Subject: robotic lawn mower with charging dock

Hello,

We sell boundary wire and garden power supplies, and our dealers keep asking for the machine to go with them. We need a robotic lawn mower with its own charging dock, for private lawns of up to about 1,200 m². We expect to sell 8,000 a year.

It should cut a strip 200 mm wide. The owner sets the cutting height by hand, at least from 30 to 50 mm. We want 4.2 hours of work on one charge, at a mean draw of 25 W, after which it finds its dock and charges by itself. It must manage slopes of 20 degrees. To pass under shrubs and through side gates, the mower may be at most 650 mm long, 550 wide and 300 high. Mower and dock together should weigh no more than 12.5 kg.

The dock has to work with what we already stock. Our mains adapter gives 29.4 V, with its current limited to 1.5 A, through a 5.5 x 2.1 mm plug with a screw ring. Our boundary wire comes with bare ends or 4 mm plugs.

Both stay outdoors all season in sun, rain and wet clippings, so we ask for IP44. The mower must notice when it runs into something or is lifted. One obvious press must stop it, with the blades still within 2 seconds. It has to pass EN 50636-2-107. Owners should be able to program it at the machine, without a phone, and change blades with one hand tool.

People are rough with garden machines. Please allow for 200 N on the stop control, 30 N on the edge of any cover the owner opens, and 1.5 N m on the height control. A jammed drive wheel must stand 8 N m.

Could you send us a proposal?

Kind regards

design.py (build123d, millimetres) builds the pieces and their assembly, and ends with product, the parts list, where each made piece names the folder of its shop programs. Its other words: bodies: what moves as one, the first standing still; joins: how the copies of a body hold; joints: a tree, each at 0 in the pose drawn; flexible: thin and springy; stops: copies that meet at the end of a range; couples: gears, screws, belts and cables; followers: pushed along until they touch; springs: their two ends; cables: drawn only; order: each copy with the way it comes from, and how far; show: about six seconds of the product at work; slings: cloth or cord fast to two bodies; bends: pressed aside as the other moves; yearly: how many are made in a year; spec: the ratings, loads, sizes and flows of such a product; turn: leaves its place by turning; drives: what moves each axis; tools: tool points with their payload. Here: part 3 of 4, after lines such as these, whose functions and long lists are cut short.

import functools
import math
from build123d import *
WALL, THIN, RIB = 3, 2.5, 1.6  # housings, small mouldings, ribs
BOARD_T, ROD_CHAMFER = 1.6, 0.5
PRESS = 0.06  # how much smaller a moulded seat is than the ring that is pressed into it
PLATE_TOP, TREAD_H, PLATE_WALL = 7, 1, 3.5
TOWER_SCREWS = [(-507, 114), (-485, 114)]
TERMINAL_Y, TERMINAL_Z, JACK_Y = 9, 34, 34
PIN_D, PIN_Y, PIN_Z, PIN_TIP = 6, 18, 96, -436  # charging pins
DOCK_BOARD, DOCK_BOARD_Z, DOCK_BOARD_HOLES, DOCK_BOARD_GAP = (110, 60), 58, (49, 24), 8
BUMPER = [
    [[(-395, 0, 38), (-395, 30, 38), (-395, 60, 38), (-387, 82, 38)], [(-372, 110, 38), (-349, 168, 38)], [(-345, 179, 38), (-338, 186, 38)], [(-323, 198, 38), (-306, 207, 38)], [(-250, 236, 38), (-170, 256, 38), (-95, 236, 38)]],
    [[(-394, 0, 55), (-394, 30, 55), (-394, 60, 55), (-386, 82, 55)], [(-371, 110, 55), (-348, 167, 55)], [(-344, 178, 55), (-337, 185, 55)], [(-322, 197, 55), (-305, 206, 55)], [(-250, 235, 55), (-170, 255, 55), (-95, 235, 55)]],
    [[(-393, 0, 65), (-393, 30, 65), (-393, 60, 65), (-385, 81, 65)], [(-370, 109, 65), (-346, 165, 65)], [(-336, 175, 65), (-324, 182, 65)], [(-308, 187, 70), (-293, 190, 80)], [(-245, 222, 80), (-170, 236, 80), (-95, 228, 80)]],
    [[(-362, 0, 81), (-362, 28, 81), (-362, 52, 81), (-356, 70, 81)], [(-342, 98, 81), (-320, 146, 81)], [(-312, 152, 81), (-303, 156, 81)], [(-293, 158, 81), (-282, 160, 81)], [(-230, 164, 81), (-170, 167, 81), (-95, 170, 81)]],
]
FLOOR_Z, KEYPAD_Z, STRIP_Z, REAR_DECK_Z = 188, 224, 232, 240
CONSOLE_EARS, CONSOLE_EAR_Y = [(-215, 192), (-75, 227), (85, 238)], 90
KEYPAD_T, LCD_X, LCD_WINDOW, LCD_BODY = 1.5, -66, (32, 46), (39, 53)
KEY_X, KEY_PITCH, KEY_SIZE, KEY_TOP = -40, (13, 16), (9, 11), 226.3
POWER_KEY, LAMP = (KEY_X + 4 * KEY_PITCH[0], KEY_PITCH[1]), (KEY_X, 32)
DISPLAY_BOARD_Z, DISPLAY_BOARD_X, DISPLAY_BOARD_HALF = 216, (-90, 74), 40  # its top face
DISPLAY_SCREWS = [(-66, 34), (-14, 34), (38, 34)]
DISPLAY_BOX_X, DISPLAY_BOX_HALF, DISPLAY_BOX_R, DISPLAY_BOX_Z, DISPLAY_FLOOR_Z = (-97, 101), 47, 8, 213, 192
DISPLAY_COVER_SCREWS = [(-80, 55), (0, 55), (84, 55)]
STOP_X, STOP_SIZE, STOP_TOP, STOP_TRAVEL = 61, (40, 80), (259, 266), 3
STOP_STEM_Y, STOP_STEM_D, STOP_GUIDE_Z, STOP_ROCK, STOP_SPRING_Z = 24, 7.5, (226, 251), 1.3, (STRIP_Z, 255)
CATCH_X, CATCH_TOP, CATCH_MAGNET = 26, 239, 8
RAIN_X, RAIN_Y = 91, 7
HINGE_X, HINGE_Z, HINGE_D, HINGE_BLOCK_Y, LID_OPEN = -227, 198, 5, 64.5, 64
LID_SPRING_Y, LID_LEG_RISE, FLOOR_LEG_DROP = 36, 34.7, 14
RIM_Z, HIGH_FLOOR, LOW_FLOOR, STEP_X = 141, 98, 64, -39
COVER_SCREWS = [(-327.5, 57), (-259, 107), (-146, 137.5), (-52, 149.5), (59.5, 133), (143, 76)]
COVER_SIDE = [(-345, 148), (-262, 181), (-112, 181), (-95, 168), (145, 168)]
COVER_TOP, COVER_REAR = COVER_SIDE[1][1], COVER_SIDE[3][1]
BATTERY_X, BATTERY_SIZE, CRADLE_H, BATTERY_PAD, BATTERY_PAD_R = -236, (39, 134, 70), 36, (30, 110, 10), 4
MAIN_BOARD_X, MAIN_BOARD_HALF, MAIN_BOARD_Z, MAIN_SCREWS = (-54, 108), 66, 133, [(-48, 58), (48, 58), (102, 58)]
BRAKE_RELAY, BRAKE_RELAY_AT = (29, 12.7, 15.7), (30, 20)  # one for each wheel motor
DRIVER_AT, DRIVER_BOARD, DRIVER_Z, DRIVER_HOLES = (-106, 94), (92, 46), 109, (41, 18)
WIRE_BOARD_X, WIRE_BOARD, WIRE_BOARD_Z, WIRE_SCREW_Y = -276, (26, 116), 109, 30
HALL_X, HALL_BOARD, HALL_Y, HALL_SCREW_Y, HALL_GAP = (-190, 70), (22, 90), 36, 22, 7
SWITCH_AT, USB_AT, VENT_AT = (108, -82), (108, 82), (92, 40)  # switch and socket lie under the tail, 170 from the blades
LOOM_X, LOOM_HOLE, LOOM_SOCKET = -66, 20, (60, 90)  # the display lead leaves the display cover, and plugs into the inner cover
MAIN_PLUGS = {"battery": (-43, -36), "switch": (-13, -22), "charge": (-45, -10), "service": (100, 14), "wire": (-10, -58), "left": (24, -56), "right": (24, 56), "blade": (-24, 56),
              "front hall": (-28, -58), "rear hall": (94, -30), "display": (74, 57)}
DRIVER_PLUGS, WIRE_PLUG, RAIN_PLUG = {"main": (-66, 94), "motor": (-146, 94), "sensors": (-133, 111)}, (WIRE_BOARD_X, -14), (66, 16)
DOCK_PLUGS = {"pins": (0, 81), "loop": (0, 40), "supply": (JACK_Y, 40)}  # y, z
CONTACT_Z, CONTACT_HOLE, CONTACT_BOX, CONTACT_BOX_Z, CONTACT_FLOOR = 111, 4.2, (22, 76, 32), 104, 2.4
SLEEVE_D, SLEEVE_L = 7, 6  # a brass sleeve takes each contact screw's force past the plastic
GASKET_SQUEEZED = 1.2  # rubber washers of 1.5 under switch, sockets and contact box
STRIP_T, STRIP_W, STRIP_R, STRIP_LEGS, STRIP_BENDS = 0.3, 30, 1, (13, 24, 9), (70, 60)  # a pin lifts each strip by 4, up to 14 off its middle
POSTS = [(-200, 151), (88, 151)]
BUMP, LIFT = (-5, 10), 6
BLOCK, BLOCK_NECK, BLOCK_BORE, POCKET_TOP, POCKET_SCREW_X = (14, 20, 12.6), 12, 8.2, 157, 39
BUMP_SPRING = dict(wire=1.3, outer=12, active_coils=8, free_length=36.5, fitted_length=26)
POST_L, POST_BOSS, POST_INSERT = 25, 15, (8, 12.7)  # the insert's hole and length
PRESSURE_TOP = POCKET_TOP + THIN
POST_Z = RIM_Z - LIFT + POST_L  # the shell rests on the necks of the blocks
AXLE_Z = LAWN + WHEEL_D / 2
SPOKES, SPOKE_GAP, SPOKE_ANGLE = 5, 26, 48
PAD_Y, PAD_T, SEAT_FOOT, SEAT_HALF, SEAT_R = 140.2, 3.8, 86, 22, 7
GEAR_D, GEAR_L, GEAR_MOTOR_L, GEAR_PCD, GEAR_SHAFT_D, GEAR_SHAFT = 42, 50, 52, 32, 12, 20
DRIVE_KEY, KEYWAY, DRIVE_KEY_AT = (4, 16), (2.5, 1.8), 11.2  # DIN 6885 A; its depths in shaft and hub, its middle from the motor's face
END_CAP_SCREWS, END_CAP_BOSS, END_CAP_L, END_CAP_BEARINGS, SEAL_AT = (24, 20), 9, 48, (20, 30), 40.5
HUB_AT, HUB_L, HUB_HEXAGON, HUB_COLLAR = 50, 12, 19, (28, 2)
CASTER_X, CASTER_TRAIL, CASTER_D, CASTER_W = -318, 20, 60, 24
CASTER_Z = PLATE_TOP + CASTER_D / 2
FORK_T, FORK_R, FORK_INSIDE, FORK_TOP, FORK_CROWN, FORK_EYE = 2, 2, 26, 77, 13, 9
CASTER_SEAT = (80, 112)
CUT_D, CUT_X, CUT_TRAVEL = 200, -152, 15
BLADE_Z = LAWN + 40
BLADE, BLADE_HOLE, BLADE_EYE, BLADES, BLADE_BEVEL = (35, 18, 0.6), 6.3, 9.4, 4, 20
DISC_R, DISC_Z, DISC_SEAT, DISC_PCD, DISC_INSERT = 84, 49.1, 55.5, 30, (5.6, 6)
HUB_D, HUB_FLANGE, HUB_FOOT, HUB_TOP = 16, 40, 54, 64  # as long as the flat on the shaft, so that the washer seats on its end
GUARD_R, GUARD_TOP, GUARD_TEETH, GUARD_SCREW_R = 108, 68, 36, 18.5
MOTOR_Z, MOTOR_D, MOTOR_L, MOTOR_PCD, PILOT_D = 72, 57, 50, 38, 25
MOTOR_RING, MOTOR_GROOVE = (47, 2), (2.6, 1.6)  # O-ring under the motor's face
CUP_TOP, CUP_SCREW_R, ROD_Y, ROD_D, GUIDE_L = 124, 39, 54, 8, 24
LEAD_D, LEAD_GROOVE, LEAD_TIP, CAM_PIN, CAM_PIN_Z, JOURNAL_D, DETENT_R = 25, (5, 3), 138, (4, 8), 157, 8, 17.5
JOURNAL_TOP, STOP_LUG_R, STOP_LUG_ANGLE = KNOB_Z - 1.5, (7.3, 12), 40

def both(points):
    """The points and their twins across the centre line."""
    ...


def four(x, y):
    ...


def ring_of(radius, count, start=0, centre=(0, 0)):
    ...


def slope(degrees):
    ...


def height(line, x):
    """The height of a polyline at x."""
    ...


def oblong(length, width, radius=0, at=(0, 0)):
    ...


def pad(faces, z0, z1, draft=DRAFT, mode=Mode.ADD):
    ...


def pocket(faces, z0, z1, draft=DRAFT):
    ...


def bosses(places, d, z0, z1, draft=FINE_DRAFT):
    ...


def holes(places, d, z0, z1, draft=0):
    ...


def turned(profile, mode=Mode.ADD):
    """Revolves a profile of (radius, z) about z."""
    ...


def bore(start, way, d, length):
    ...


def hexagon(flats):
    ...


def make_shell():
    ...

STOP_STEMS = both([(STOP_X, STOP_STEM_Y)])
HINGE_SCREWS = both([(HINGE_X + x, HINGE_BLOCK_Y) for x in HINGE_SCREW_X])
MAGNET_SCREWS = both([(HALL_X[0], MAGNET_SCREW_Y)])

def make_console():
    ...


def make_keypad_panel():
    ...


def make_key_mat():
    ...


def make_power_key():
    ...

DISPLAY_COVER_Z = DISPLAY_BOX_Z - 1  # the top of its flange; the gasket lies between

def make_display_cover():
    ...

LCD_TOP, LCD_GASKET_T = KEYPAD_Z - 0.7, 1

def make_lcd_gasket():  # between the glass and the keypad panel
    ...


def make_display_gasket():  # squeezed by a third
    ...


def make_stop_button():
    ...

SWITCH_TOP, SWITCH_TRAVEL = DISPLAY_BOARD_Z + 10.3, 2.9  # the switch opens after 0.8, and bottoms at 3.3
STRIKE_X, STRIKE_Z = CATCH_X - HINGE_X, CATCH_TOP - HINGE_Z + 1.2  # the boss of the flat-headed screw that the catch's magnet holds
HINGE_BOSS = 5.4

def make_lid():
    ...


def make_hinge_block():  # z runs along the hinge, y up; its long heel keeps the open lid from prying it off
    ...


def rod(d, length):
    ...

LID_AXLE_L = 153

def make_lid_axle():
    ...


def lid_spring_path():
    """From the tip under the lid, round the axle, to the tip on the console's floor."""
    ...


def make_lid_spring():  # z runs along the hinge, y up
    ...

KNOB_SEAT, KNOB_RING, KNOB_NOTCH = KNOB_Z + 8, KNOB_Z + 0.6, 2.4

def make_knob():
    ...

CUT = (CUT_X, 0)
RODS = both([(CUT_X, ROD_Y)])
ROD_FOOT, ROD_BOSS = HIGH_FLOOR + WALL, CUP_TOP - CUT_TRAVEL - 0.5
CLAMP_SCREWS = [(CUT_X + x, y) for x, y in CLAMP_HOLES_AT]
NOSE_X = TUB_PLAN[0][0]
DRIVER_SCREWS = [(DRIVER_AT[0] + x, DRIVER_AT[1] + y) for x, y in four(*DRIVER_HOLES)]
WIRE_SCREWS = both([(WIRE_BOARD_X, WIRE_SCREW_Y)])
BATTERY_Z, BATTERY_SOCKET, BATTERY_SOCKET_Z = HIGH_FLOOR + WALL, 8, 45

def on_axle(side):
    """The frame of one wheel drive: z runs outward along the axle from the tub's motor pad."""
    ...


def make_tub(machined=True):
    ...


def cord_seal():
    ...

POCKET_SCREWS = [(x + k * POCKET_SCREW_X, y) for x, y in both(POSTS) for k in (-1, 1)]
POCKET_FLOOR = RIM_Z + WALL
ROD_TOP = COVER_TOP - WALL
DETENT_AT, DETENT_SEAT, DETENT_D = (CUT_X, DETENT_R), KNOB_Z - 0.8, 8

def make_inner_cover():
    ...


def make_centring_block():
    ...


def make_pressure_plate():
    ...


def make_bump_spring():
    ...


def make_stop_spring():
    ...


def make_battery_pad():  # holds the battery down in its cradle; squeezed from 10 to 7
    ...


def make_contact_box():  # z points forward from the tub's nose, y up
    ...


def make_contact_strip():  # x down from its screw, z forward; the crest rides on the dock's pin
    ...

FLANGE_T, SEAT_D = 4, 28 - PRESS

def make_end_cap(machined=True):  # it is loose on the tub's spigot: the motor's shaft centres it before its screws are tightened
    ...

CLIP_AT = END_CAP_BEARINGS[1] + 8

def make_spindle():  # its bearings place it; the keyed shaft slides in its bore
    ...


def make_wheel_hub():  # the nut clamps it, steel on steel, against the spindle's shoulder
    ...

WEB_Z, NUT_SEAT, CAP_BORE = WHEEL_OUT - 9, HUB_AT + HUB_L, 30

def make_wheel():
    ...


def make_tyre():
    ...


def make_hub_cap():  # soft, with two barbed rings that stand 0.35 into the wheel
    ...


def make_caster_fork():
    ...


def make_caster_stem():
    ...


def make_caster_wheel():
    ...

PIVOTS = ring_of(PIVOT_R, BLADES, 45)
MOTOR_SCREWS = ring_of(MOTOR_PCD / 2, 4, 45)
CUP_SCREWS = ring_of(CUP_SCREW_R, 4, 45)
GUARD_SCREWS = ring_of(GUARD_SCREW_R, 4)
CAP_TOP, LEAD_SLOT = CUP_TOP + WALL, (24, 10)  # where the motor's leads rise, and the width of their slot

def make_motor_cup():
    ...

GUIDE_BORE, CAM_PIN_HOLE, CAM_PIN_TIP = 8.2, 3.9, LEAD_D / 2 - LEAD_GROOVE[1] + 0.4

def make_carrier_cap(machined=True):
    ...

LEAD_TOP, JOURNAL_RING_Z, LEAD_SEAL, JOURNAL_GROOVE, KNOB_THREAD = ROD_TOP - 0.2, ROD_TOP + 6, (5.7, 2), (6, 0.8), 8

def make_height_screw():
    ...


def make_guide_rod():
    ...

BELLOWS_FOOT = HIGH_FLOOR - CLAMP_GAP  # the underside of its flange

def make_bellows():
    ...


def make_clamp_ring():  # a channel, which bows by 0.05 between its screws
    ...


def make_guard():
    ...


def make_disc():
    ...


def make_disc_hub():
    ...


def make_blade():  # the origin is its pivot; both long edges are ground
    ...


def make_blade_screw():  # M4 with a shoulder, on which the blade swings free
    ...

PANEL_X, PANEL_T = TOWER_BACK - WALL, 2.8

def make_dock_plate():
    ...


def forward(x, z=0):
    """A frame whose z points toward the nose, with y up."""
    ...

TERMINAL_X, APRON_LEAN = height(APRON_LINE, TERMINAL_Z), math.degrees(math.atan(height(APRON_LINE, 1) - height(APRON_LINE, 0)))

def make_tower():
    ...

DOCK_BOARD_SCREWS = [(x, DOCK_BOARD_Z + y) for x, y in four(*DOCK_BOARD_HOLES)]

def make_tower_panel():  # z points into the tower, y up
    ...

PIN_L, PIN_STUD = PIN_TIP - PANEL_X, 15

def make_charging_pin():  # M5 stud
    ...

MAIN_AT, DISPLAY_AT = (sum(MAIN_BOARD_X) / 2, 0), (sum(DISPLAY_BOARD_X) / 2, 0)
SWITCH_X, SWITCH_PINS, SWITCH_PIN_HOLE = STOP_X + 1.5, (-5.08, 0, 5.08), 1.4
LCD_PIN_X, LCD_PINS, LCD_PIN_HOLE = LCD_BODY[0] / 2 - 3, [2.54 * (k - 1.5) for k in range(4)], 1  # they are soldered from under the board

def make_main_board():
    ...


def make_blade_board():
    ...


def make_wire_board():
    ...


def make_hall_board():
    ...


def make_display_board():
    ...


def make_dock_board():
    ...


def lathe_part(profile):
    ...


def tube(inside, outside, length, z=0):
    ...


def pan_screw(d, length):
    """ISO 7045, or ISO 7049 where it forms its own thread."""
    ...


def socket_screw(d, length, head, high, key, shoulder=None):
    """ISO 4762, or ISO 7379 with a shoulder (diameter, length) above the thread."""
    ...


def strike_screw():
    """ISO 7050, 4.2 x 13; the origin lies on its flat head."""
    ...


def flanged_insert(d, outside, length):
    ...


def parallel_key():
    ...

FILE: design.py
def nut(d, flats, high, collar=0):
    with BuildPart() as part:
        pad(hexagon(flats), 0, high, 0)
        if collar:
            bosses([(0, 0)], 0.94 * flats, high, high + collar, 15)
        holes([(0, 0)], d, 0, high + collar)
    return part.part


def bearing_inner(bore_d, outside, width):
    return tube(bore_d, bore_d + 0.32 * (outside - bore_d), width)


def bearing_outer(bore_d, outside, width):
    shield = bore_d / 2 + 0.16 * (outside - bore_d) + 0.1
    return lathe_part([(shield, 0.3), (outside / 2 - 2, 0.3), (outside / 2 - 2, 0), (outside / 2, 0), (outside / 2, width), (outside / 2 - 2, width), (outside / 2 - 2, width - 0.3), (shield, width - 0.3)])


def open_ring(inside, outside, thick, gap):
    with BuildPart() as ring:
        add(tube(inside, outside, thick))
        pocket(oblong(outside, gap, at=(outside / 2, 0)), 0, thick, 0)
    return ring.part


def o_ring(inside, cord):
    with BuildPart() as ring:
        Torus((inside + cord) / 2, cord / 2)
    return ring.part


def lip_seal():
    return lathe_part([(6, 5), (6, 7), (15, 7), (15, 0), (13.5, 0), (13.5, 5.2), (8, 5.2), (8, 1), (6, 1.5), (6, 2.2), (6.8, 3.5)])


def grommet(panel):
    seat, lip = LOOM_HOLE / 2, LOOM_HOLE / 2 + 2
    return lathe_part([(2, -1.5), (lip, -1.5), (lip, 0), (seat, 0), (seat, panel), (lip, panel), (lip, panel + 1.5), (2, panel + 1.5)])


def motor_case(d, length, pcd, joints, shaft=8):
    """A round motor behind z = 0, with its pilot and four tapped holes."""
    with BuildPart() as case:
        turned([(0, -length), (d / 2 - 1, -length), (d / 2, 1 - length), (d / 2, -0.4), (d / 2 - 0.4, 0), (PILOT_D / 2, 0), (PILOT_D / 2, 2.5), (shaft / 2 + 0.1, 2.5), (shaft / 2 + 0.1, -8), (0, -8)])
        for z in joints:
            turned([(d / 2 - 0.4, -z), (d, -z), (d, 0.6 - z), (d / 2 - 0.4, 0.6 - z)], Mode.SUBTRACT)
        holes(ring_of(pcd / 2, 4, 45), 4, 0, -8)
    return case.part


def motor_shaft(length, flat, tapped):
    with BuildPart() as shaft:
        turned([(0, -8), (4, -8), (4, length - 0.4), (3.6, length), (0, length)])
        pocket(oblong(4, 8, at=(5, 0)), length, length - flat, 0)
        holes([(0, 0)], 4, length, length - tapped)
    return shaft.part


KEY_SEAT = Plane((GEAR_SHAFT_D / 2 - KEYWAY[0], 0, DRIVE_KEY_AT), x_dir=(0, 0, 1), z_dir=(1, 0, 0)).location


def keyed_shaft():
    radius = GEAR_SHAFT_D / 2 - 0.015
    with BuildPart() as shaft:
        turned([(0, -8), (radius, -8), (radius, GEAR_SHAFT - 0.5), (radius - 0.5, GEAR_SHAFT), (0, GEAR_SHAFT)])
        add(KEY_SEAT * parallel_key(), mode=Mode.SUBTRACT)
    return shaft.part


def battery():
    with BuildPart() as pack:
        pad(oblong(*BATTERY_SIZE[:2], 8), 0, BATTERY_SIZE[2], 0)
        pad(oblong(14, 2 * BATTERY_SOCKET, 1, (0, -BATTERY_SIZE[1] / 2)), BATTERY_SOCKET_Z - 5, BATTERY_SOCKET_Z + 5, 0)  # keyed socket
    return pack.part


def lcd():
    with BuildPart() as module:
        pad(oblong(*LCD_BODY, 1), 0, LCD_TOP - DISPLAY_BOARD_Z, 0)
        bosses([(LCD_PIN_X, y) for y in LCD_PINS], 0.8, 0, -3.5, 0)
    return module.part


def switch_case():
    with BuildPart() as case:
        pad(oblong(13.3, 5.3), 0, 7, 0)
        bosses([(x, 0) for x in SWITCH_PINS], 1.1, 0, -3.5, 0)
        holes([(STOP_X - SWITCH_X, 0)], 1.7, 7, 3)
    return case.part


def brake_relay():  # its pins, like those of the board's plugs, are not drawn
    with BuildPart() as relay:
        pad(oblong(*BRAKE_RELAY[:2]), 0, BRAKE_RELAY[2], 0)
    return relay.part


def power_switch():
    with BuildPart() as switch:
        turned([(0, -5), (7, -4), (8, -2.2), (13, -2.2), (13, 0), (12.2, 0), (12.2, -GASKET_SQUEEZED), (10.05, -GASKET_SQUEEZED), (10.05, WALL), (10.5, WALL), (10.05, 7), (9.5, 14), (0, 14)])
        pad([oblong(0.8, 4.8, at=(x, 0)) for x in (-3.5, 3.5)], 14, 21, 0)
    return switch.part


def panel_socket(thread, flange, length, mouth):
    with BuildPart() as socket:
        turned([(0, -2), (flange / 2, -2), (flange / 2, 0), (thread / 2, 0), (thread / 2, length), (0, length)])
        pocket(mouth, -2, 7, 0)
    return socket.part


def supply_socket():
    """A sealed DC socket; the plug's ring screws onto its nose, toward -z."""
    return lathe_part([(0, 3), (2.85, 3), (2.85, -7), (4, -7), (4, -2), (6, -2), (6, 0), (4, 0), (4, 15), (0, 15)])


LEAD_SOCKET, LEAD_PLUG = (10, 13), (8.5, 26, 29)  # M12 A: the socket's face and tail; the plug's thread, bend and arm


def lead_socket():
    face, tail = LEAD_SOCKET
    return lathe_part([(0, -tail), (4, -tail), (4, -9), (8, -9), (8, -3), (11, -3), (11, 0), (8, 0), (8, face), (6, face), (6, 1), (0, 1)])


def lead_plug():
    reach, bend, arm = LEAD_PLUG
    with BuildPart() as plug:
        turned([(0, 0), (5.6, 0), (6, 0.4), (6, reach), (10, reach), (10, 14), (9.5, 14), (9.5, bend + 9.5, 4), (0, bend + 9.5)])
        add(bore((0, 0, bend), (-1, 0, 0), 15, arm))
    return plug.part


def loop_terminal():
    """A push terminal for bare wire or a 4 mm plug; its cap stands toward -z."""
    return lathe_part([(2, -3), (2, -12), (5, -12), (5.5, -11), (5.5, 0), (2, 0), (2, 13), (0, 13), (0, -3)])


def plunger_body():
    radius, mouth = DETENT_D / 2, DETENT_BALL / 2 + 0.05
    return lathe_part([(0, -8), (radius, -8), (radius, 0), (radius + 0.25, 0), (radius + 0.25, 1), (mouth, 1), (mouth, -6.5), (0, -6.5)])


def ball(d):
    with BuildPart() as part:
        Sphere(d / 2)
    return part.part


# ---------------------------------------------------------------- where everything stands

HERE, FLIP = [Location()], Rot(180, 0, 0)
SIDES = (-1, 1)  # left wheel, right wheel


def down(places, z):
    """Parts standing on z; screws driven downward."""
    return [Pos(p[0], p[1], z) for p in places]


def up(places, z):
    return [Pos(p[0], p[1], z) * FLIP for p in places]


def on_axles(*places):
    return [on_axle(side) * place for side in SIDES for place in places]


def turning(z):
    """A part that turns with a wheel."""
    return on_axles(Rot(0, 0, SPOKE_ANGLE) * Pos(0, 0, z))


def on_cutter(places):
    return [Pos(CUT_X, 0) * place for place in places]


def on_caster(*places):
    return [Pos(CASTER_X, 0) * place for place in places]


def on_hinge(y, turn=1):
    return Pos(HINGE_X, y, HINGE_Z) * Rot(90 * turn, 0, 0)


LID_AT = Pos(HINGE_X, 0, HINGE_Z) * Rot(0, -LID_OPEN, 0)
CASTER_AXLE = Pos(CASTER_TRAIL, 0, CASTER_Z) * Rot(90, 0, 0)
BLADE_MOTOR = Pos(CUT_X, 0, MOTOR_Z) * FLIP
NOSE, PANEL = forward(NOSE_X, CONTACT_Z), forward(PANEL_X)
APRON = Pos(TERMINAL_X, 0, TERMINAL_Z) * Rot(0, APRON_LEAN, 0) * forward(0) * Rot(0, 180, 0)
EARS = [(x, side * CONSOLE_EAR_Y, z - THIN) for x, z in CONSOLE_EARS for side in SIDES]
HALL_Z = [height(COVER_SIDE, x) - WALL - HALL_GAP - BOARD_T for x in HALL_X]
DOCK_BOARD_AT = WALL + DOCK_BOARD_GAP
FORK_HALF = FORK_INSIDE / 2 + FORK_T
DETENT_BALL = 6.5
DETENT_Z = KNOB_RING + KNOB_NOTCH - DETENT_BALL / 2 * math.sqrt(2)  # in the notch
SPRING_TIPS = (lid_spring_path()[0] @ 0, lid_spring_path()[-1] @ 1)
CONTACTS = [NOSE * Pos(x, 0) for x in (PIN_Y, -PIN_Y)]
LEAD_SOCKET_Z = COVER_REAR - WALL - GASKET_SQUEEZED
LEAD_PLUG_Z = LEAD_SOCKET_Z + LEAD_SOCKET[0] - LEAD_PLUG[0]

AT = {
    "Dock plate": HERE, "Tower": HERE, "Tower panel": [PANEL],
    "Tower screw": up(both(TOWER_SCREWS), PLATE_TOP - PLATE_WALL + 0.3),
    "Charging pin": [PANEL * Pos(x, PIN_Z) * FLIP for x in (-PIN_Y, PIN_Y)],
    "Pin nut": [PANEL * Pos(x, PIN_Z, PANEL_T) for x in (-PIN_Y, PIN_Y)], "Pin lock nut": [PANEL * Pos(x, PIN_Z, PANEL_T + 4.7) for x in (-PIN_Y, PIN_Y)],
    "Dock board": [PANEL * Pos(0, DOCK_BOARD_Z, DOCK_BOARD_AT)],
    "Dock board screw": [PANEL * place for place in down(DOCK_BOARD_SCREWS, DOCK_BOARD_AT + BOARD_T)],
    "Red terminal": [APRON * Pos(-TERMINAL_Y, 0)], "Black terminal": [APRON * Pos(TERMINAL_Y, 0)],
    "Terminal nut": [APRON * Pos(y, 0, WALL) for y in (-TERMINAL_Y, TERMINAL_Y)],
    "Supply socket": [APRON * Pos(JACK_Y, 0, -GASKET_SQUEEZED)], "Socket seal": [APRON * Pos(JACK_Y, 0, -GASKET_SQUEEZED - 0.15)], "Socket nut": [APRON * Pos(JACK_Y, 0, WALL)],
    "Tub": HERE, "Cover seal": HERE, "Inner cover": HERE,
    "Cover screw": down(both(COVER_SCREWS), POCKET_FLOOR),
    "Battery": down([(BATTERY_X, 0)], BATTERY_Z), "Battery pad": down([(BATTERY_X, 0)], ROD_TOP - BATTERY_PAD[2]),
    "Power switch": down([SWITCH_AT], LOW_FLOOR), "Switch seal": down([SWITCH_AT], LOW_FLOOR - GASKET_SQUEEZED - 0.15),
    "Service socket": down([USB_AT], LOW_FLOOR - GASKET_SQUEEZED), "Service seal": down([USB_AT], LOW_FLOOR - GASKET_SQUEEZED - 0.15), "Service nut": down([USB_AT], LOW_FLOOR + WALL),
    "Contact box": [forward(NOSE_X, CONTACT_BOX_Z)],
    "Contact seal": [place * Pos(0, 0, -0.15) for place in CONTACTS], "Contact sleeve": [place * Pos(0, 0, CONTACT_FLOOR - SLEEVE_L) for place in CONTACTS],
    "Contact strip": [place * Pos(0, 0, CONTACT_FLOOR) * Rot(0, 0, -90) for place in CONTACTS], "Contact screw": [place * Pos(0, 0, CONTACT_FLOOR + STRIP_T) for place in CONTACTS],

    "Contact washer": [place * Pos(0, 0, CONTACT_FLOOR - SLEEVE_L) * FLIP for place in CONTACTS], "Contact nut": [place * Pos(0, 0, CONTACT_FLOOR - SLEEVE_L - 0.8) * FLIP for place in CONTACTS],
    "Main board": down([MAIN_AT], MAIN_BOARD_Z), "Brake relay": down(both([BRAKE_RELAY_AT]), MAIN_BOARD_Z + BOARD_T), "Blade board": down([DRIVER_AT], DRIVER_Z), "Wire board": down([(WIRE_BOARD_X, 0)], WIRE_BOARD_Z),
    "Board screw": down(both(MAIN_SCREWS), MAIN_BOARD_Z + BOARD_T) + down(DRIVER_SCREWS, DRIVER_Z + BOARD_T) + down(WIRE_SCREWS, WIRE_BOARD_Z + BOARD_T),
    "Hall board": [Pos(x, 0, z) for x, z in zip(HALL_X, HALL_Z)],
    "Hall screw": [place for x, z in zip(HALL_X, HALL_Z) for place in up(both([(x, HALL_SCREW_Y)]), z)],
    "Lead socket": down([LOOM_SOCKET], LEAD_SOCKET_Z), "Lead seal": down([LOOM_SOCKET], LEAD_SOCKET_Z - 0.15), "Lead nut": down([LOOM_SOCKET], COVER_REAR), "Lead plug": down([LOOM_SOCKET], LEAD_PLUG_Z),
    "Vent membrane": down([VENT_AT], COVER_REAR),
    "Gear motor": on_axles(Pos(0, 0, -PAD_T)), "Gear motor shaft": turning(-PAD_T),
    "Gear motor screw": on_axles(*down(ring_of(GEAR_PCD / 2, 4, 45), 0)),
    "End cap": on_axles(Location()), "End cap ring": on_axles(Pos(0, 0, 1)),
    "End cap screw": on_axles(*down(four(*END_CAP_SCREWS), END_CAP_BOSS + FLANGE_T)),
    "Wheel bearing outer": on_axles(*[Pos(0, 0, z) for z in END_CAP_BEARINGS]), "Wheel bearing inner": on_axles(*[Pos(0, 0, z) for z in END_CAP_BEARINGS]),
    "Lip seal": on_axles(Pos(0, 0, SEAL_AT)),
    "Spindle": turning(0), "Drive key": [place * KEY_SEAT for place in turning(-PAD_T)], "Circlip": turning(CLIP_AT),
    "Wheel": turning(0), "Tyre": turning(0), "Wheel hub": turning(HUB_AT), "Wheel washer": turning(NUT_SEAT), "Wheel nut": turning(NUT_SEAT + 2), "Hub cap": turning(0),
    "Caster bearing outer": on_caster(Pos(0, 0, CASTER_SEAT[0]), Pos(0, 0, CASTER_SEAT[1] - 7)), "Caster bearing inner": on_caster(Pos(0, 0, CASTER_SEAT[0]), Pos(0, 0, CASTER_SEAT[1] - 7)),
    "Caster spacer": on_caster(Pos(0, 0, CASTER_SEAT[0] + 7)),
    "Caster stem": on_caster(Location()), "Caster fork": on_caster(Location()), "Stem nut": on_caster(Pos(0, 0, FORK_TOP - FORK_T) * FLIP), "Stem clip": on_caster(Pos(0, 0, CASTER_SEAT[1] + 0.05) * Rot(0, 0, 180)),
    "Caster wheel": on_caster(CASTER_AXLE), "Caster axle": on_caster(CASTER_AXLE * Pos(0, 0, FORK_HALF)), "Axle nut": on_caster(CASTER_AXLE * Pos(0, 0, -FORK_HALF) * FLIP),
    "Guide rod": down(RODS, ROD_FOOT),
    "Motor cup": on_cutter(HERE), "Carrier cap": on_cutter(HERE), "Cup screw": on_cutter(up(CUP_SCREWS, CUP_TOP - THIN)),
    "Motor ring": down([CUT], MOTOR_Z - MOTOR_GROOVE[1] / 2), "Blade motor": [BLADE_MOTOR], "Blade motor shaft": [BLADE_MOTOR], "Motor screw": on_cutter(up(MOTOR_SCREWS, GUARD_TOP)),
    "Guard": on_cutter(HERE), "Guard washer": on_cutter(up(GUARD_SCREWS, GUARD_TOP - THIN)), "Guard screw": on_cutter(up(GUARD_SCREWS, GUARD_TOP - THIN - 0.8)),
    "Bellows": on_cutter(HERE), "Clamp ring": on_cutter(HERE), "Clamp screw": up(CLAMP_SCREWS, BELLOWS_FOOT - THIN),
    "Disc hub": on_cutter(HERE), "Hub washer": down([CUT], HUB_FOOT - 1), "Hub screw": up([CUT], HUB_FOOT - 1),
    "Disc": on_cutter(HERE), "Disc screw": on_cutter(up(ring_of(DISC_PCD / 2, 4), DISC_SEAT - WALL)),
    "Blade": on_cutter([Pos(*p, BLADE_Z) * Rot(0, 0, 45 + 360 * k / BLADES) for k, p in enumerate(PIVOTS)]),
    "Blade screw": on_cutter(down(PIVOTS, BLADE_Z)), "Blade insert": on_cutter(down(PIVOTS, DISC_Z)),
    "Cam pin": on_cutter([Pos(way * CAM_PIN_TIP, 0, CAM_PIN_Z) * Rot(0, 90 * way, 0) for way in SIDES]), "Journal clip": down([CUT], JOURNAL_TOP + 0.05),
    "Height screw": on_cutter(HERE), "Journal ring": down([CUT], JOURNAL_RING_Z + 1), "Knob": on_cutter(HERE), "Knob screw": down([CUT], KNOB_SEAT + 2),
    "Detent body": down([DETENT_AT], DETENT_SEAT), "Detent ball": down([DETENT_AT], DETENT_Z),
    "Centring block": down(both(POSTS), POCKET_FLOOR),
    "Bump spring": [Pos(x + way * BLOCK[0] / 2, y, POCKET_FLOOR + BUMP_SPRING["outer"] / 2 + 0.1) * Rot(0, 90 * way, 0) for x, y in both(POSTS) for way in SIDES],
    "Pressure plate": down(both(POSTS), POCKET_TOP), "Plate screw": down(POCKET_SCREWS, PRESSURE_TOP),
    "Shell": HERE, "Shell insert": up(both(POSTS), POST_Z),
    "Shell post": up(both(POSTS), RIM_Z - LIFT),
    "Console": HERE, "Console screw": [Pos(p) * FLIP for p in EARS],
    "Keypad panel": HERE, "Key mat": HERE, "Power key": HERE, "Display": down([(LCD_X, 0)], DISPLAY_BOARD_Z),
    "LCD gasket": down([(LCD_X, 0)], LCD_TOP - 0.15), "Light pipe": down([LAMP], KEY_TOP - 8.3),
    "Display board": down([DISPLAY_AT], DISPLAY_BOARD_Z - BOARD_T), "Display screw": up(both(DISPLAY_SCREWS), DISPLAY_BOARD_Z - BOARD_T),
    "Stop switch": down([(SWITCH_X, 0)], DISPLAY_BOARD_Z), "Stop switch plunger": down([(STOP_X, 0)], SWITCH_TOP - 4),
    "Display gasket": HERE, "Display cover": HERE, "Display cover screw": up(both(DISPLAY_COVER_SCREWS), DISPLAY_COVER_Z - THIN),
    "Display grommet": down([(LOOM_X, 0)], DISPLAY_FLOOR_Z),
    "Sensor magnet": down(both([(HALL_X[0], HALL_Y)]), FLOOR_Z - 1) + down(both([(HALL_X[1], HALL_Y)]), COVER_REAR + 4.5),
    "Magnet washer": down(MAGNET_SCREWS, FLOOR_Z + 2), "Magnet screw": down(MAGNET_SCREWS, FLOOR_Z + 2.8),
    "Catch magnet": down([(CATCH_X, 0)], CATCH_TOP - 3),
    "Rain seal": down(both([(RAIN_X, RAIN_Y)]), REAR_DECK_Z - 0.1), "Rain pin": down(both([(RAIN_X, RAIN_Y)]), REAR_DECK_Z + 0.8), "Rain nut": up(both([(RAIN_X, RAIN_Y)]), REAR_DECK_Z - THIN),
    "Stop button": HERE, "Stop spring": down(STOP_STEMS, STOP_SPRING_Z[0]), "Stop washer": up(STOP_STEMS, STOP_GUIDE_Z[0]), "Stop screw": up(STOP_STEMS, STOP_GUIDE_Z[0] - 1),
    "Lid": [LID_AT], "Strike screw": [LID_AT * Pos(STRIKE_X, 0, CATCH_TOP - HINGE_Z) * FLIP], "Lid axle": [on_hinge(LID_AXLE_L / 2)],
    "Hinge block": [on_hinge(side * HINGE_BLOCK_Y) for side in SIDES], "Hinge washer": [on_hinge(side * (HINGE_BLOCK_Y + HINGE_BOSS), -side) for side in SIDES],
    "Lid spring": [on_hinge(side * LID_SPRING_Y) for side in SIDES],
    "Hinge screw": up(HINGE_SCREWS, FLOOR_Z - THIN),
}


def copies(name, part):
    return [place * part for place in AT[name]]


if __name__ == "__main__":
    assembly = Compound(children=[
        *copies("Dock plate", make_dock_plate()),  # Dock plate
        *copies("Tower", make_tower()),  # Tower
        *copies("Tower panel", make_tower_panel()),  # Tower panel
        *copies("Tower screw", pan_screw(4.2, 16)),  # Tower screw
        *copies("Charging pin", make_charging_pin()),  # Charging pin
        *copies("Pin nut", nut(5, 8, 4.7)),  # Pin nut
        *copies("Pin lock nut", nut(5, 8, 4.7)),  # Pin lock nut
        *copies("Dock board", make_dock_board()),  # Dock board
        *copies("Dock board screw", pan_screw(2.9, 9.5)),  # Dock board screw
        *copies("Red terminal", loop_terminal()),  # Red terminal
        *copies("Black terminal", loop_terminal()),  # Black terminal
        *copies("Terminal nut", nut(4, 7, 3.2)),  # Terminal nut
        *copies("Supply socket", supply_socket()),  # Supply socket
        *copies("Socket seal", tube(8, 12, 1.5)),  # Socket seal
        *copies("Socket nut", nut(8, 11, 2)),  # Socket nut
        *copies("Tub", make_tub()),  # Tub
        *copies("Cover seal", cord_seal()),  # Cover seal
        *copies("Inner cover", make_inner_cover()),  # Inner cover
        *copies("Cover screw", pan_screw(4.2, 16)),  # Cover screw
        *copies("Battery", battery()),  # Battery
        *copies("Battery pad", make_battery_pad()),  # Battery pad
        *copies("Power switch", power_switch()),  # Power switch
        *copies("Switch seal", tube(20.1, 23.5, 1.5)),  # Switch seal
        *copies("Service socket", panel_socket(16, 22, 18, oblong(8.5, 3, 1.2))),  # Service socket
        *copies("Service seal", tube(16, 22, 1.5)),  # Service seal
        *copies("Service nut", nut(16, 19, 3)),  # Service nut
        *copies("Contact box", make_contact_box()),  # Contact box
        *copies("Contact seal", tube(6.6, 12, 1.5)),  # Contact seal
        *copies("Contact sleeve", tube(CONTACT_HOLE, SLEEVE_D, SLEEVE_L)),  # Contact sleeve
        *copies("Contact strip", make_contact_strip()),  # Contact strip
        *copies("Contact screw", pan_screw(4, 14)),  # Contact screw
        *copies("Contact washer", tube(4.3, 9, 0.8)),  # Contact washer
        *copies("Contact nut", nut(4, 7, 3.2, 1.8)),  # Contact nut
        *copies("Main board", make_main_board()),  # Main board
        *copies("Brake relay", brake_relay()),  # Brake relay
        *copies("Blade board", make_blade_board()),  # Blade board
        *copies("Wire board", make_wire_board()),  # Wire board
        *copies("Board screw", pan_screw(2.9, 9.5)),  # Board screw
        *copies("Hall board", make_hall_board()),  # Hall board
        *copies("Hall screw", pan_screw(2.9, 9.5)),  # Hall screw
        *copies("Lead socket", lead_socket()),  # Lead socket
        *copies("Lead seal", tube(16, 22, 1.5)),  # Lead seal
        *copies("Lead nut", nut(16, 19, 3)),  # Lead nut
        *copies("Lead plug", lead_plug()),  # Lead plug
        *copies("Vent membrane", tube(0, 12, 0.3)),  # Vent membrane
        *copies("Gear motor", motor_case(GEAR_D, GEAR_L + GEAR_MOTOR_L, GEAR_PCD, (9, GEAR_L, GEAR_L + GEAR_MOTOR_L - 8), GEAR_SHAFT_D)),  # Gear motor
        *copies("Gear motor shaft", keyed_shaft()),  # Gear motor shaft
        *copies("Gear motor screw", socket_screw(4, 10, 7, 4, 3)),  # Gear motor screw
        *copies("End cap", make_end_cap()),  # End cap
        *copies("End cap ring", o_ring(44, 2)),  # End cap ring
        *copies("End cap screw", pan_screw(4.2, 13)),  # End cap screw
        *copies("Wheel bearing outer", bearing_outer(12, 28, 8)),  # Wheel bearing outer
        *copies("Wheel bearing inner", bearing_inner(12, 28, 8)),  # Wheel bearing inner
        *copies("Lip seal", lip_seal()),  # Lip seal
        *copies("Spindle", make_spindle()),  # Spindle
        *copies("Drive key", parallel_key()),  # Drive key
        *copies("Circlip", open_ring(11.5, 16, 1, 3)),  # Circlip
        *copies("Wheel", make_wheel()),  # Wheel
        *copies("Tyre", make_tyre()),  # Tyre
        *copies("Wheel hub", make_wheel_hub()),  # Wheel hub
        *copies("Wheel washer", tube(8.4, 24, 2)),  # Wheel washer
        *copies("Wheel nut", nut(8, 13, 6.8, 2.4)),  # Wheel nut
        *copies("Hub cap", make_hub_cap()),  # Hub cap
        *copies("Caster bearing outer", bearing_outer(8, 22, 7)),  # Caster bearing outer
        *copies("Caster bearing inner", bearing_inner(8, 22, 7)),  # Caster bearing inner
        *copies("Caster spacer", tube(8.2, 11, CASTER_SEAT[1] - CASTER_SEAT[0] - 14)),  # Caster spacer
        *copies("Caster stem", make_caster_stem()),  # Caster stem
        *copies("Caster fork", make_caster_fork()),  # Caster fork
        *copies("Stem nut", nut(6, 10, 5.2, 1.8)),  # Stem nut
        *copies("Stem clip", open_ring(6, 12, 0.7, 5.2)),  # Stem clip
        *copies("Caster wheel", make_caster_wheel()),  # Caster wheel
        *copies("Caster axle", socket_screw(5, 39.5, 10, 4.5, 3, (5.97, 30))),  # Caster axle
        *copies("Axle nut", nut(5, 8, 4.7, 1.5)),  # Axle nut
        *copies("Guide rod", make_guide_rod()),  # Guide rod
        *copies("Motor cup", make_motor_cup()),  # Motor cup
        *copies("Carrier cap", make_carrier_cap()),  # Carrier cap
        *copies("Cup screw", pan_screw(2.9, 9.5)),  # Cup screw
        *copies("Blade motor", motor_case(MOTOR_D, MOTOR_L, MOTOR_PCD, (8, MOTOR_L - 12))),  # Blade motor
        *copies("Blade motor shaft", motor_shaft(18, 10, 12)),  # Blade motor shaft
        *copies("Motor ring", o_ring(*MOTOR_RING)),  # Motor ring
        *copies("Guard", make_guard()),  # Guard
        *copies("Guard washer", tube(3.2, 9, 0.8)),  # Guard washer
        *copies("Guard screw", pan_screw(2.9, 6.5)),  # Guard screw
        *copies("Motor screw", pan_screw(4, 10)),  # Motor screw
        *copies("Bellows", make_bellows()),  # Bellows
        *copies("Clamp ring", make_clamp_ring()),  # Clamp ring
        *copies("Clamp screw", pan_screw(3.5, 13)),  # Clamp screw
        *copies("Disc hub", make_disc_hub()),  # Disc hub
        *copies("Hub washer", tube(4.3, 12, 1)),  # Hub washer
        *copies("Hub screw", pan_screw(4, 12)),  # Hub screw
        *copies("Disc", make_disc()),  # Disc
        *copies("Disc screw", pan_screw(4, 8)),  # Disc screw
        *copies("Blade", make_blade()),  # Blade
        *copies("Blade screw", make_blade_screw()),  # Blade screw
        *copies("Blade insert", flanged_insert(4, DISC_INSERT[0] + PRESS, DISC_INSERT[1])),  # Blade insert
        *copies("Height screw", make_height_screw()),  # Height screw
        *copies("Cam pin", rod(*CAM_PIN)),  # Cam pin
        *copies("Journal clip", open_ring(6, 12, 0.7, 5.2)),  # Journal clip
        *copies("Journal ring", o_ring(5.5, 1.5)),  # Journal ring
        *copies("Knob", make_knob()),  # Knob
        *copies("Knob screw", pan_screw(3, 8)),  # Knob screw
        *copies("Detent body", plunger_body()),  # Detent body
        *copies("Detent ball", ball(DETENT_BALL)),  # Detent ball
        *copies("Centring block", make_centring_block()),  # Centring block
        *copies("Bump spring", make_bump_spring()),  # Bump spring
        *copies("Pressure plate", make_pressure_plate()),  # Pressure plate
        *copies("Plate screw", pan_screw(2.9, 9.5)),  # Plate screw
        *copies("Shell", make_shell()),  # Shell
        *copies("Shell insert", tube(6, POST_INSERT[0] + PRESS, POST_INSERT[1], -POST_INSERT[1])),  # Shell insert
        *copies("Shell post", socket_screw(6, POST_L + 10, 13, 5.5, 4, (7.97, POST_L))),  # Shell post
        *copies("Console", make_console()),  # Console
        *copies("Console screw", pan_screw(3.5, 13)),  # Console screw
        *copies("Keypad panel", make_keypad_panel()),  # Keypad panel
        *copies("Key mat", make_key_mat()),  # Key mat
        *copies("Power key", make_power_key()),  # Power key
        *copies("Display", lcd()),  # Display
        *copies("LCD gasket", make_lcd_gasket()),  # LCD gasket
        *copies("Light pipe", tube(0, 3, 8)),  # Light pipe
        *copies("Display board", make_display_board()),  # Display board
        *copies("Display screw", pan_screw(2.9, 8)),  # Display screw
        *copies("Stop switch", switch_case()),  # Stop switch
        *copies("Stop switch plunger", tube(0, 1.6, 4)),  # Stop switch plunger
        *copies("Display gasket", make_display_gasket()),  # Display gasket
        *copies("Display cover", make_display_cover()),  # Display cover
        *copies("Display cover screw", pan_screw(3.5, 13)),  # Display cover screw
        *copies("Display grommet", grommet(2)),  # Display grommet
        *copies("Sensor magnet", tube(0, 10, 3)),  # Sensor magnet
        *copies("Magnet washer", tube(4.3, 9, 0.8)),  # Magnet washer
        *copies("Magnet screw", pan_screw(3.5, 6.5)),  # Magnet screw
        *copies("Catch magnet", tube(0, CATCH_MAGNET, 3)),  # Catch magnet
        *copies("Rain seal", tube(2.7, 6, 1)),  # Rain seal
        *copies("Rain pin", pan_screw(3, 10)),  # Rain pin
        *copies("Rain nut", nut(3, 5.5, 2.4, 1.6)),  # Rain nut
        *copies("Stop button", make_stop_button()),  # Stop button
        *copies("Stop spring", make_stop_spring()),  # Stop spring
        *copies("Stop washer", tube(4.3, 12, 1)),  # Stop washer
        *copies("Stop screw", pan_screw(3.5, 13)),  # Stop screw
        *copies("Lid", make_lid()),  # Lid
        *copies("Strike screw", strike_screw()),  # Strike screw
        *copies("Lid axle", make_lid_axle()),  # Lid axle
        *copies("Hinge block", make_hinge_block()),  # Hinge block
        *copies("Hinge washer", tube(5.3, 10, 1)),  # Hinge washer
        *copies("Lid spring", make_lid_spring()),  # Lid spring
        *copies("Hinge screw", pan_screw(3.5, 13)),  # Hinge screw
    ])


def every(*names):
    return [f"{name}-{k + 1}" for name in names for k in range(len(AT[name]))]


def half(side, *names):
    """The copies on one side of the robot: 0 left, 1 right."""
    return [copy for name in names for copy in every(name)[side * len(AT[name]) // 2:(side + 1) * len(AT[name]) // 2]]


def thread(male, d, pitch, z0, z1, at=(0, 0)):
    return {"male": male, "d": d, "pitch": pitch, "from": [*at, z0], "to": [*at, z1]}


def put(what, way=None, travel=30, **more):
    step = {"put": every(what) if isinstance(what, str) and what in AT else [what] if isinstance(what, str) else what, **more}
    return {**step, "from": list(way), "travel": travel} if way else step


def way_of(place, sign=1):
    return tuple(place.z_axis.direction * sign)


def group(name, *steps):
    return {"group": name, "steps": list(steps)}


def joined(first, second, how):
    a, b = every(first), every(second)
    return [[copy, b[k * len(b) // len(a)], how] for k, copy in enumerate(a)]


def joint(name, kind, on, at, axis, limits=None, moves=None, **more):
    return {"name": name, "type": kind, "on": on, "moves": moves or name, "at": list(at), "axis": list(axis), **({"range": limits} if limits else {}), **more}


ABOVE, BELOW, FORE, AFT, LEFT, RIGHT = (0, 0, 1), (0, 0, -1), (-1, 0, 0), (1, 0, 0), (0, -1, 0), (0, 1, 0)
WHEELS = ("left wheel", "right wheel")
TURNING = ("Gear motor shaft", "Drive key", "Spindle", "Circlip", "Wheel bearing inner", "Wheel", "Tyre", "Wheel hub", "Wheel washer", "Wheel nut", "Hub cap")
BODIES = {
    "dock": every("Dock plate", "Tower", "Tower panel", "Tower screw", "Charging pin", "Pin nut", "Pin lock nut", "Dock board", "Dock board screw", "Red terminal", "Black terminal", "Terminal nut", "Supply socket", "Socket seal", "Socket nut"),
    **{name: half(k, *TURNING) for k, name in enumerate(WHEELS)},
    "caster swivel": every("Caster stem", "Caster fork", "Stem nut", "Stem clip", "Caster bearing inner", "Caster spacer", "Caster axle", "Axle nut"),
    "caster roll": every("Caster wheel"),
    "height": every("Carrier cap", "Cam pin", "Motor cup", "Cup screw", "Motor ring", "Blade motor", "Motor screw", "Guard", "Guard washer", "Guard screw"),
    "knob": every("Height screw", "Journal clip", "Journal ring", "Knob", "Knob screw"),
    "detent": every("Detent ball"),
    "disc": every("Blade motor shaft", "Disc hub", "Hub washer", "Hub screw", "Disc", "Disc screw", "Blade screw", "Blade insert"),
    **{f"blade {k + 1}": [copy] for k, copy in enumerate(every("Blade"))},
    "blocks": every("Centring block", "Bump spring"),
    "shell": every("Shell", "Shell insert", "Shell post", "Console", "Console screw", "Keypad panel", "Key mat", "Power key", "Light pipe", "Display", "LCD gasket", "Display board", "Display screw", "Stop switch", "Display gasket",
                   "Display cover", "Display cover screw", "Display grommet", "Sensor magnet", "Magnet washer", "Magnet screw", "Catch magnet", "Rain seal", "Rain pin", "Rain nut", "Stop spring", "Lid axle", "Lid spring", "Hinge block", "Hinge washer", "Hinge screw"),
    "stop": every("Stop button", "Stop washer", "Stop screw"),
    "stop switch": every("Stop switch plunger"),
    "lid": every("Lid", "Strike screw"),
}
BODIES["chassis"] = ["Tub-1", *(copy for copy in every(*AT) if copy != "Tub-1" and not any(copy in body for body in BODIES.values()))]
DOCKING = BUMPER[0][0][0][0] - PANEL_X  # from where it stands until its nose meets the tower
CLEAR_OF_DOCK = 520


def drive_steps(k):
    out, back = (0, SIDES[k], 0), (0, -SIDES[k], 0)
    near = lambda *names: half(k, *names)
    return [
        group(f"motor {k + 1}", put(near("Gear motor", "Gear motor shaft")), put(near("Drive key"), way_of(AT["Drive key"][k]))),
        put(f"@motor {k + 1}", path=[[0, -SIDES[k] * (GEAR_SHAFT + 2), 0], [0, 0, 70]]), put(near("Gear motor screw"), out), put(near("End cap ring"), out),
        group(f"end cap {k + 1}", put(near("End cap")), put(near("Wheel bearing outer", "Wheel bearing inner")[0::2], back), put(near("Wheel bearing outer", "Wheel bearing inner")[1::2], out),
              put(near("Spindle"), back, 80), put(near("Circlip"), out, 40), put(near("Lip seal"), out, 40)),
        put(f"@end cap {k + 1}", out), put(near("End cap screw"), out, 50),
    ]


def wheel_steps(k):
    out = (0, SIDES[k], 0)
    return [group(f"wheel {k + 1}", put(half(k, "Wheel")), put(half(k, "Tyre"), in_place="poured"), put(half(k, "Wheel hub"), (0, -SIDES[k], 0))),
            put(f"@wheel {k + 1}", out, 50), *(put(half(k, name), out) for name in ("Wheel washer", "Wheel nut", "Hub cap"))]


CONSOLE_STEPS = [
    put("Console"), put("Keypad panel", ABOVE), put(every("Sensor magnet")[:2] + every("Catch magnet"), ABOVE), put("Magnet washer", ABOVE), put("Magnet screw", ABOVE),
    put("Rain seal", ABOVE), put("Rain pin", ABOVE), put("Rain nut", BELOW, 40),
    put("Stop spring", ABOVE), put("Stop button", ABOVE, 50), put("Stop washer", BELOW), put("Stop screw", BELOW),
    put("LCD gasket", BELOW), group("keys", put("Key mat"), put("Light pipe", ABOVE)), put("@keys", BELOW), put("Power key", BELOW),
    group("display", put("Display board"), put("Display", ABOVE), put(every("Stop switch", "Stop switch plunger"), ABOVE)), put("@display", BELOW), put("Display screw", BELOW),
    group("display cover", put("Display cover"), put(every("Sensor magnet")[2:], ABOVE, 50), put("Display grommet", BELOW), put("Display gasket", ABOVE)), put("@display cover", BELOW), put("Display cover screw", BELOW),
    group("lid", put("Lid"), put("Strike screw", way_of(LID_AT, -1)), put("Hinge washer", AFT), put("Hinge block", AFT, 50), put("Lid spring", AFT, 50), put("Lid axle", RIGHT, 170)), put("@lid", ABOVE, 60), put("Hinge screw", BELOW),
]
MOWER_STEPS = [
    put("Tub"), put(["Caster bearing outer-1", "Caster bearing inner-1"], BELOW), put("Caster spacer", ABOVE, 50), put(["Caster bearing outer-2", "Caster bearing inner-2"], ABOVE, 50),
    group("caster", put("Caster fork"), put("Caster stem", ABOVE), put("Stem nut", BELOW, 50), put("Caster wheel", BELOW, 50), put("Caster axle", LEFT, 50), put("Axle nut", RIGHT)),
    put("@caster", BELOW, 50), put("Stem clip", path=[[12, 0, 0], [0, 0, 40]]),
    group("contacts", put("Contact box"), put("Contact sleeve", AFT), put("Contact seal", AFT)), put("@contacts", FORE), put("Contact strip", FORE, 40), put("Contact screw", FORE, 50),
    *(put(name, path=[[8, 0, 0], [0, 0, 45]]) for name in ("Contact washer", "Contact nut")),
    put("Switch seal", BELOW), put("Power switch", BELOW), group("socket", put("Service socket"), put("Service seal", ABOVE)), put("@socket", BELOW), put("Service nut", ABOVE, 80),
    *drive_steps(0), *drive_steps(1), put("Guide rod", ABOVE, 50),
    group("nut", put("Carrier cap"), put("Height screw", ABOVE), put("Cam pin-1", FORE), put("Cam pin-2", AFT), put("Journal ring", ABOVE)),
    group("carrier", put("Motor cup"), put("Motor ring", ABOVE, 70), put(every("Blade motor", "Blade motor shaft"), ABOVE, 80), put("Motor screw", BELOW), put("@nut", ABOVE), put("Cup screw", BELOW, 70)),
    put("@carrier", ABOVE, 130), put("Bellows", BELOW, 50), put("Clamp ring", BELOW, 50), put("Clamp screw", BELOW, 60), put("Guard", BELOW), put("Guard washer", BELOW), put("Guard screw", BELOW),
    put("Disc hub", BELOW), put("Hub washer", BELOW), put("Hub screw", BELOW),
    group("disc", put("Disc"), put("Blade insert", ABOVE), put("Blade", BELOW), put("Blade screw", BELOW)), put("@disc", BELOW), put("Disc screw", BELOW),
    group("main board", put("Main board"), put("Brake relay", ABOVE)), put("@main board", ABOVE, 90), put(every("Blade board", "Wire board"), ABOVE, 90), put("Board screw", ABOVE, 60), put("Battery", ABOVE, 60), put("Cover seal", ABOVE),
    group("cover", put("Inner cover"), put("Hall board", BELOW, 50), put("Hall screw", BELOW, 50), put("Battery pad", BELOW, 50), put("Vent membrane", ABOVE),
          group("lead socket", put("Lead socket"), put("Lead seal", ABOVE)), put("@lead socket", BELOW, 40), put("Lead nut", ABOVE), put(every("Detent body", "Detent ball"), ABOVE)),
    put("@cover", ABOVE, 80), put("Cover screw", ABOVE, 60), put("Journal clip", FORE, 15), put("Centring block", ABOVE), put("Bump spring", ABOVE), put("Pressure plate", ABOVE), put("Plate screw", ABOVE),
    *wheel_steps(0), *wheel_steps(1),
    group("shell", put("Shell"), put("Shell insert", BELOW, 180), group("console", *CONSOLE_STEPS), put("@console", BELOW, 450), put("Console screw", BELOW, 220)),
    put("Lead plug", ABOVE), put("@shell", ABOVE, 200), put("Shell post", BELOW, 130), put("Knob", path=[[0, 0, 50], [60, 0, 40]]), put("Knob screw", path=[[0, 0, 50], [60, 0, 40]]),
]
DOCK_STEPS = [
    put("Dock plate"),
    group("tower", put("Tower"), put(every("Red terminal", "Black terminal"), way_of(APRON, -1)), group("supply", put("Supply socket"), put("Socket seal", way_of(APRON))), put("@supply", way_of(APRON, -1)),
          put(every("Terminal nut", "Socket nut"), way_of(APRON), 80),
          group("panel", put("Tower panel"), put("Charging pin", AFT), put("Pin nut", FORE), put("Pin lock nut", FORE), put("Dock board", FORE), put("Dock board screw", FORE)), put("@panel", BELOW, 140)),
    put("@tower", ABOVE), put("Tower screw", BELOW),
]


def lead(d, *corners, finish="black rubber", body="chassis"):
    """A cable through corners, each bent round at a little over three diameters. A corner may name its body first."""
    bodies = [c[0] if isinstance(c[0], str) else body for c in corners]
    points = [Vector(*c[-3:]) for c in corners]
    ways = [(b - a).normalized() for a, b in zip(points, points[1:])]
    through = [[bodies[0], list(points[0]), list(ways[0])]]
    for on, point, before, after in zip(bodies[1:], points[1:], ways, ways[1:]):
        run = 3.3 * d * slope(before.get_angle(after) / 2)
        through += [[on, list(point - before * run), list(before)], [on, list(point + after * run), list(after)]]
    return {"d": d, "finish": finish, "through": [*through, [bodies[-1], list(points[-1]), list(ways[-1])]]}


def plug(name, z=153, beside=0):
    """The last two corners of a lead that comes down onto the main board."""
    x, y = MAIN_PLUGS[name]
    return (x, y + beside, z), (x, y + beside, MAIN_BOARD_Z + BOARD_T)


def ribbon(first, last, *corners):
    """Four wires side by side between two plugs of 2 mm pitch; first and last: the way along each plug's pins."""
    ways = [first] * 2 + [(1, 1)] * (len(corners) - 4) + [last] * 2
    return [lead(1.2, *[(x + step * a, y + step * b, z) for (x, y, z), (a, b) in zip(corners, ways)], finish=finish)
            for step, finish in zip((-3, -1, 1, 3), ("red plastic", "grey plastic", "grey plastic", "black rubber"))]


def dock_wire(start, name, beside, finish):
    y, z = DOCK_PLUGS[name]
    turn = PANEL_X - DOCK_BOARD_AT - 22
    return lead(1.6, start, (turn, *start[1:]), (turn, y + beside, z), (PANEL_X - DOCK_BOARD_AT - BOARD_T, y + beside, z), finish=finish, body="dock")


POLES = ((-1, "red plastic"), (1, "black rubber"))
MOTOR_END = PAD_Y - PAD_T - GEAR_L - GEAR_MOTOR_L + 8
DRIVER_TOP, DISPLAY_UNDER = DRIVER_Z + BOARD_T, DISPLAY_BOARD_Z - BOARD_T
BATTERY_LEAD = (BATTERY_X, -BATTERY_SIZE[1] / 2 - BATTERY_SOCKET, BATTERY_Z + BATTERY_SOCKET_Z)

# Rails: 25.2 V, 11 A at peak, from the battery through a 15 A fuse and the power switch to the three drives; 5 V, 1 A and 3.3 V, 0.3 A from the main board;
#        29.4 V, 1.5 A from a constant-current mains charger, through the dock's socket, fuses and pins and the contact strips to the main board. There a FET passes it
#        to the battery, ahead of the power switch, only while the controller finds the pack not full and between 0 and 45 C. Switched off on the dock, the drives are dead.
# Wheel motors (1.4 A, limited to 2.5 A by a shunt and a comparator) and their Hall sensors: a three-phase driver each on the main board, leads "left" and "right".
#        The controller reads both currents, and backs away when a flank or a wheel meets something.
#        Two relays on the main board, with their coils behind the power switch, short these motors' windings while the power is off.
# Blade motor (3 A, limited to 6 A) and its Hall sensors: the bridge on the blade board, fed by the lead "blade".
# Stop button: its switch, on the display board, breaks the run line, which stays low until a key restarts the mower; lead "display". With that line low, gates
#        switch on the low side of all three bridges without the controllers: the shorted windings stop the blades in 1 s, and brake the wheels.
# Keys, display and rain pins: the display board. Boundary wire: two coils on the wire board.
# Bump and lift: two Hall boards. A bump kicks the shell's tail up, so the rear board's lift counts only from 0.3 s after one.
# There is no mechanical brake and no fan. A lead of several cores is drawn as one, without its board plugs and ties
CABLES = [
    lead(4, BATTERY_LEAD, (BATTERY_X, -92, BATTERY_LEAD[2]), (-100, -92, 150), *plug("battery", 150), finish="red plastic"),
    lead(4, (*SWITCH_AT, LOW_FLOOR + 21), (*SWITCH_AT, 148), (60, -74, 148), (5, -74, 148), *plug("switch", 148), finish="red plastic"),
    lead(3, (*USB_AT, LOW_FLOOR - GASKET_SQUEEZED + 18), (*USB_AT, 150), *plug("service", 150)),
    *(lead(4, (GEAR_D / 2, side * MOTOR_END, AXLE_Z), (35, side * MOTOR_END, AXLE_Z + 6), (30, side * 86, 120), (28, side * 86, 153), *plug(name)) for name, side in zip(("left", "right"), SIDES)),
    lead(4, (*DRIVER_PLUGS["main"], DRIVER_TOP), (*DRIVER_PLUGS["main"], 153), *plug("blade")),
    *(lead(d, ("height", CUT_X + LEAD_SLOT[0], y, MOTOR_Z + MOTOR_L), ("height", CUT_X + LEAD_SLOT[0], y, z), ("height", x - 8, 12, z), (x, 62, z), (*DRIVER_PLUGS[name], z), (*DRIVER_PLUGS[name], DRIVER_TOP))
      for name, d, x, y, z in (("motor", 4, -100, 2, 143), ("sensors", 3, -94, -2, 139))),
    *ribbon((1, 0), (1, 0), (*WIRE_PLUG, WIRE_BOARD_Z + BOARD_T), (*WIRE_PLUG, 128), (-268, -60, 128), (-256, -77, 128), (-112, -77, 128), (-70, -72, 144), *plug("wire", 144)),
    *(lead(2, (NOSE_X + 5.5, side * PIN_Y, CONTACT_Z + 3.5), (NOSE_X + 5.5, side * PIN_Y, 135), (-298, -34 + 2 * side, 135), (-256, -84 + 2 * side, 135), (-106, -84 + 2 * side, 135), (-80, -30 + 2 * side, 149), *plug("charge", 149, 2 * side), finish=finish)
      for side, finish in POLES),
    # The three leads of the inner cover are long enough to be plugged in with the cover held 100 above the tub.
    *ribbon((0, 1), (1, 0), (HALL_X[0], 0, HALL_Z[0]), (HALL_X[0], 0, 155), (HALL_X[0], -72, 155), (-104, -72, 155), *plug("front hall", 155)),
    *ribbon((0, 1), (0, 1), (HALL_X[1], 0, HALL_Z[1]), (HALL_X[1], 0, 145), (119, 0, 145), (119, 0, 82), (119, MAIN_PLUGS["rear hall"][1], 82), (119, MAIN_PLUGS["rear hall"][1], 148), *plug("rear hall", 148)),
    lead(4, (*LOOM_SOCKET, LEAD_SOCKET_Z - LEAD_SOCKET[1]), (*LOOM_SOCKET, 80), (88, LOOM_SOCKET[1], 80), (88, LOOM_SOCKET[1], 153), *plug("display"), finish="grey plastic"),
    # The loop over the inner cover lets the shell float, and be lifted to reach the plug.
    lead(4, ("shell", LOOM_X, 0, DISPLAY_UNDER), ("shell", LOOM_X, 0, 176), (LOOM_X + 5, 125, 176), (-20, 125, 184), (0, LOOM_SOCKET[1], LEAD_PLUG_Z + LEAD_PLUG[1]),
         (LOOM_SOCKET[0] - LEAD_PLUG[2], LOOM_SOCKET[1], LEAD_PLUG_Z + LEAD_PLUG[1]), finish="grey plastic"),
    *(lead(1.2, (RAIN_X, side * RAIN_Y, REAR_DECK_Z - 9.2), (RAIN_X, side * RAIN_Y, 204.5), (RAIN_PLUG[0], RAIN_PLUG[1] + side, 204.5), (RAIN_PLUG[0], RAIN_PLUG[1] + side, DISPLAY_UNDER), finish=finish, body="shell") for side, finish in POLES),
    *(dock_wire((PANEL_X - PIN_STUD, side * PIN_Y, PIN_Z), "pins", 2 * side, finish) for side, finish in POLES),
    *(dock_wire((TERMINAL_X + 13, side * TERMINAL_Y, TERMINAL_Z), "loop", 2 * side, finish) for side, finish in POLES),
    *(dock_wire((TERMINAL_X + 15 - GASKET_SQUEEZED, JACK_Y + 2 * side, TERMINAL_Z), "supply", 2 * side, finish) for side, finish in POLES),
]

product = {
    "name": "Robotic lawn mower, 200 mm cut, with charging dock",
    "yearly": 8000,
    "pieces": {
        "Dock plate": {"folder": "dock_plate", "material": "ASA", "finish": "#26261f plastic"},
        "Tower": {"folder": "tower", "material": "ASA", "finish": "#30302c plastic"},
        "Tower panel": {"folder": "tower_panel", "material": "ASA", "finish": "black plastic"},
        "Tower screw": {"bought": "TAPPING 4.2x16", "material": "stainless steel 304", "finish": "stainless"},
        "Charging pin": {"folder": "charging_pin", "material": "brass C260", "finish": "nickel", "threads": [thread(True, 5, 0.8, -1.5, -PIN_STUD)]},
        "Pin nut": {"bought": "ISO4032 M5", "material": "stainless steel 304", "finish": "stainless"},
        "Pin lock nut": {"bought": "ISO4032 M5", "material": "stainless steel 304", "finish": "stainless"},  # the ring terminal between the two nuts is not drawn
        "Dock board": {"folder": "dock_board", "material": "FR4", "finish": "green"},
        "Dock board screw": {"bought": "TAPPING 2.9x9.5", "material": "stainless steel 304", "finish": "stainless"},
        "Red terminal": {"bought": "push terminal 4 mm, red, M4 stud, 10 A", "material": "brass and PA6", "finish": "#f04a24 plastic", "grams": 5, "threads": [thread(True, 4, 0.7, 0, 13)]},
        "Black terminal": {"bought": "push terminal 4 mm, black, M4 stud, 10 A", "material": "brass and PA6", "finish": "black plastic", "grams": 5, "threads": [thread(True, 4, 0.7, 0, 13)]},
        "Terminal nut": {"bought": "ISO4032 M4", "material": "stainless steel 304", "finish": "stainless"},
        "Supply socket": {"bought": "sealed DC panel socket 5.5 x 2.1 with screw lock, IP68, 30 V 5 A", "material": "brass", "finish": "blackened steel", "grams": 6, "threads": [thread(True, 8, 0.75, 0, 15)]},
        "Socket seal": {"bought": "flat rubber gasket 8 x 12 x 1.5, EPDM", "material": "rubber", "finish": "black rubber", "grams": 0.1},
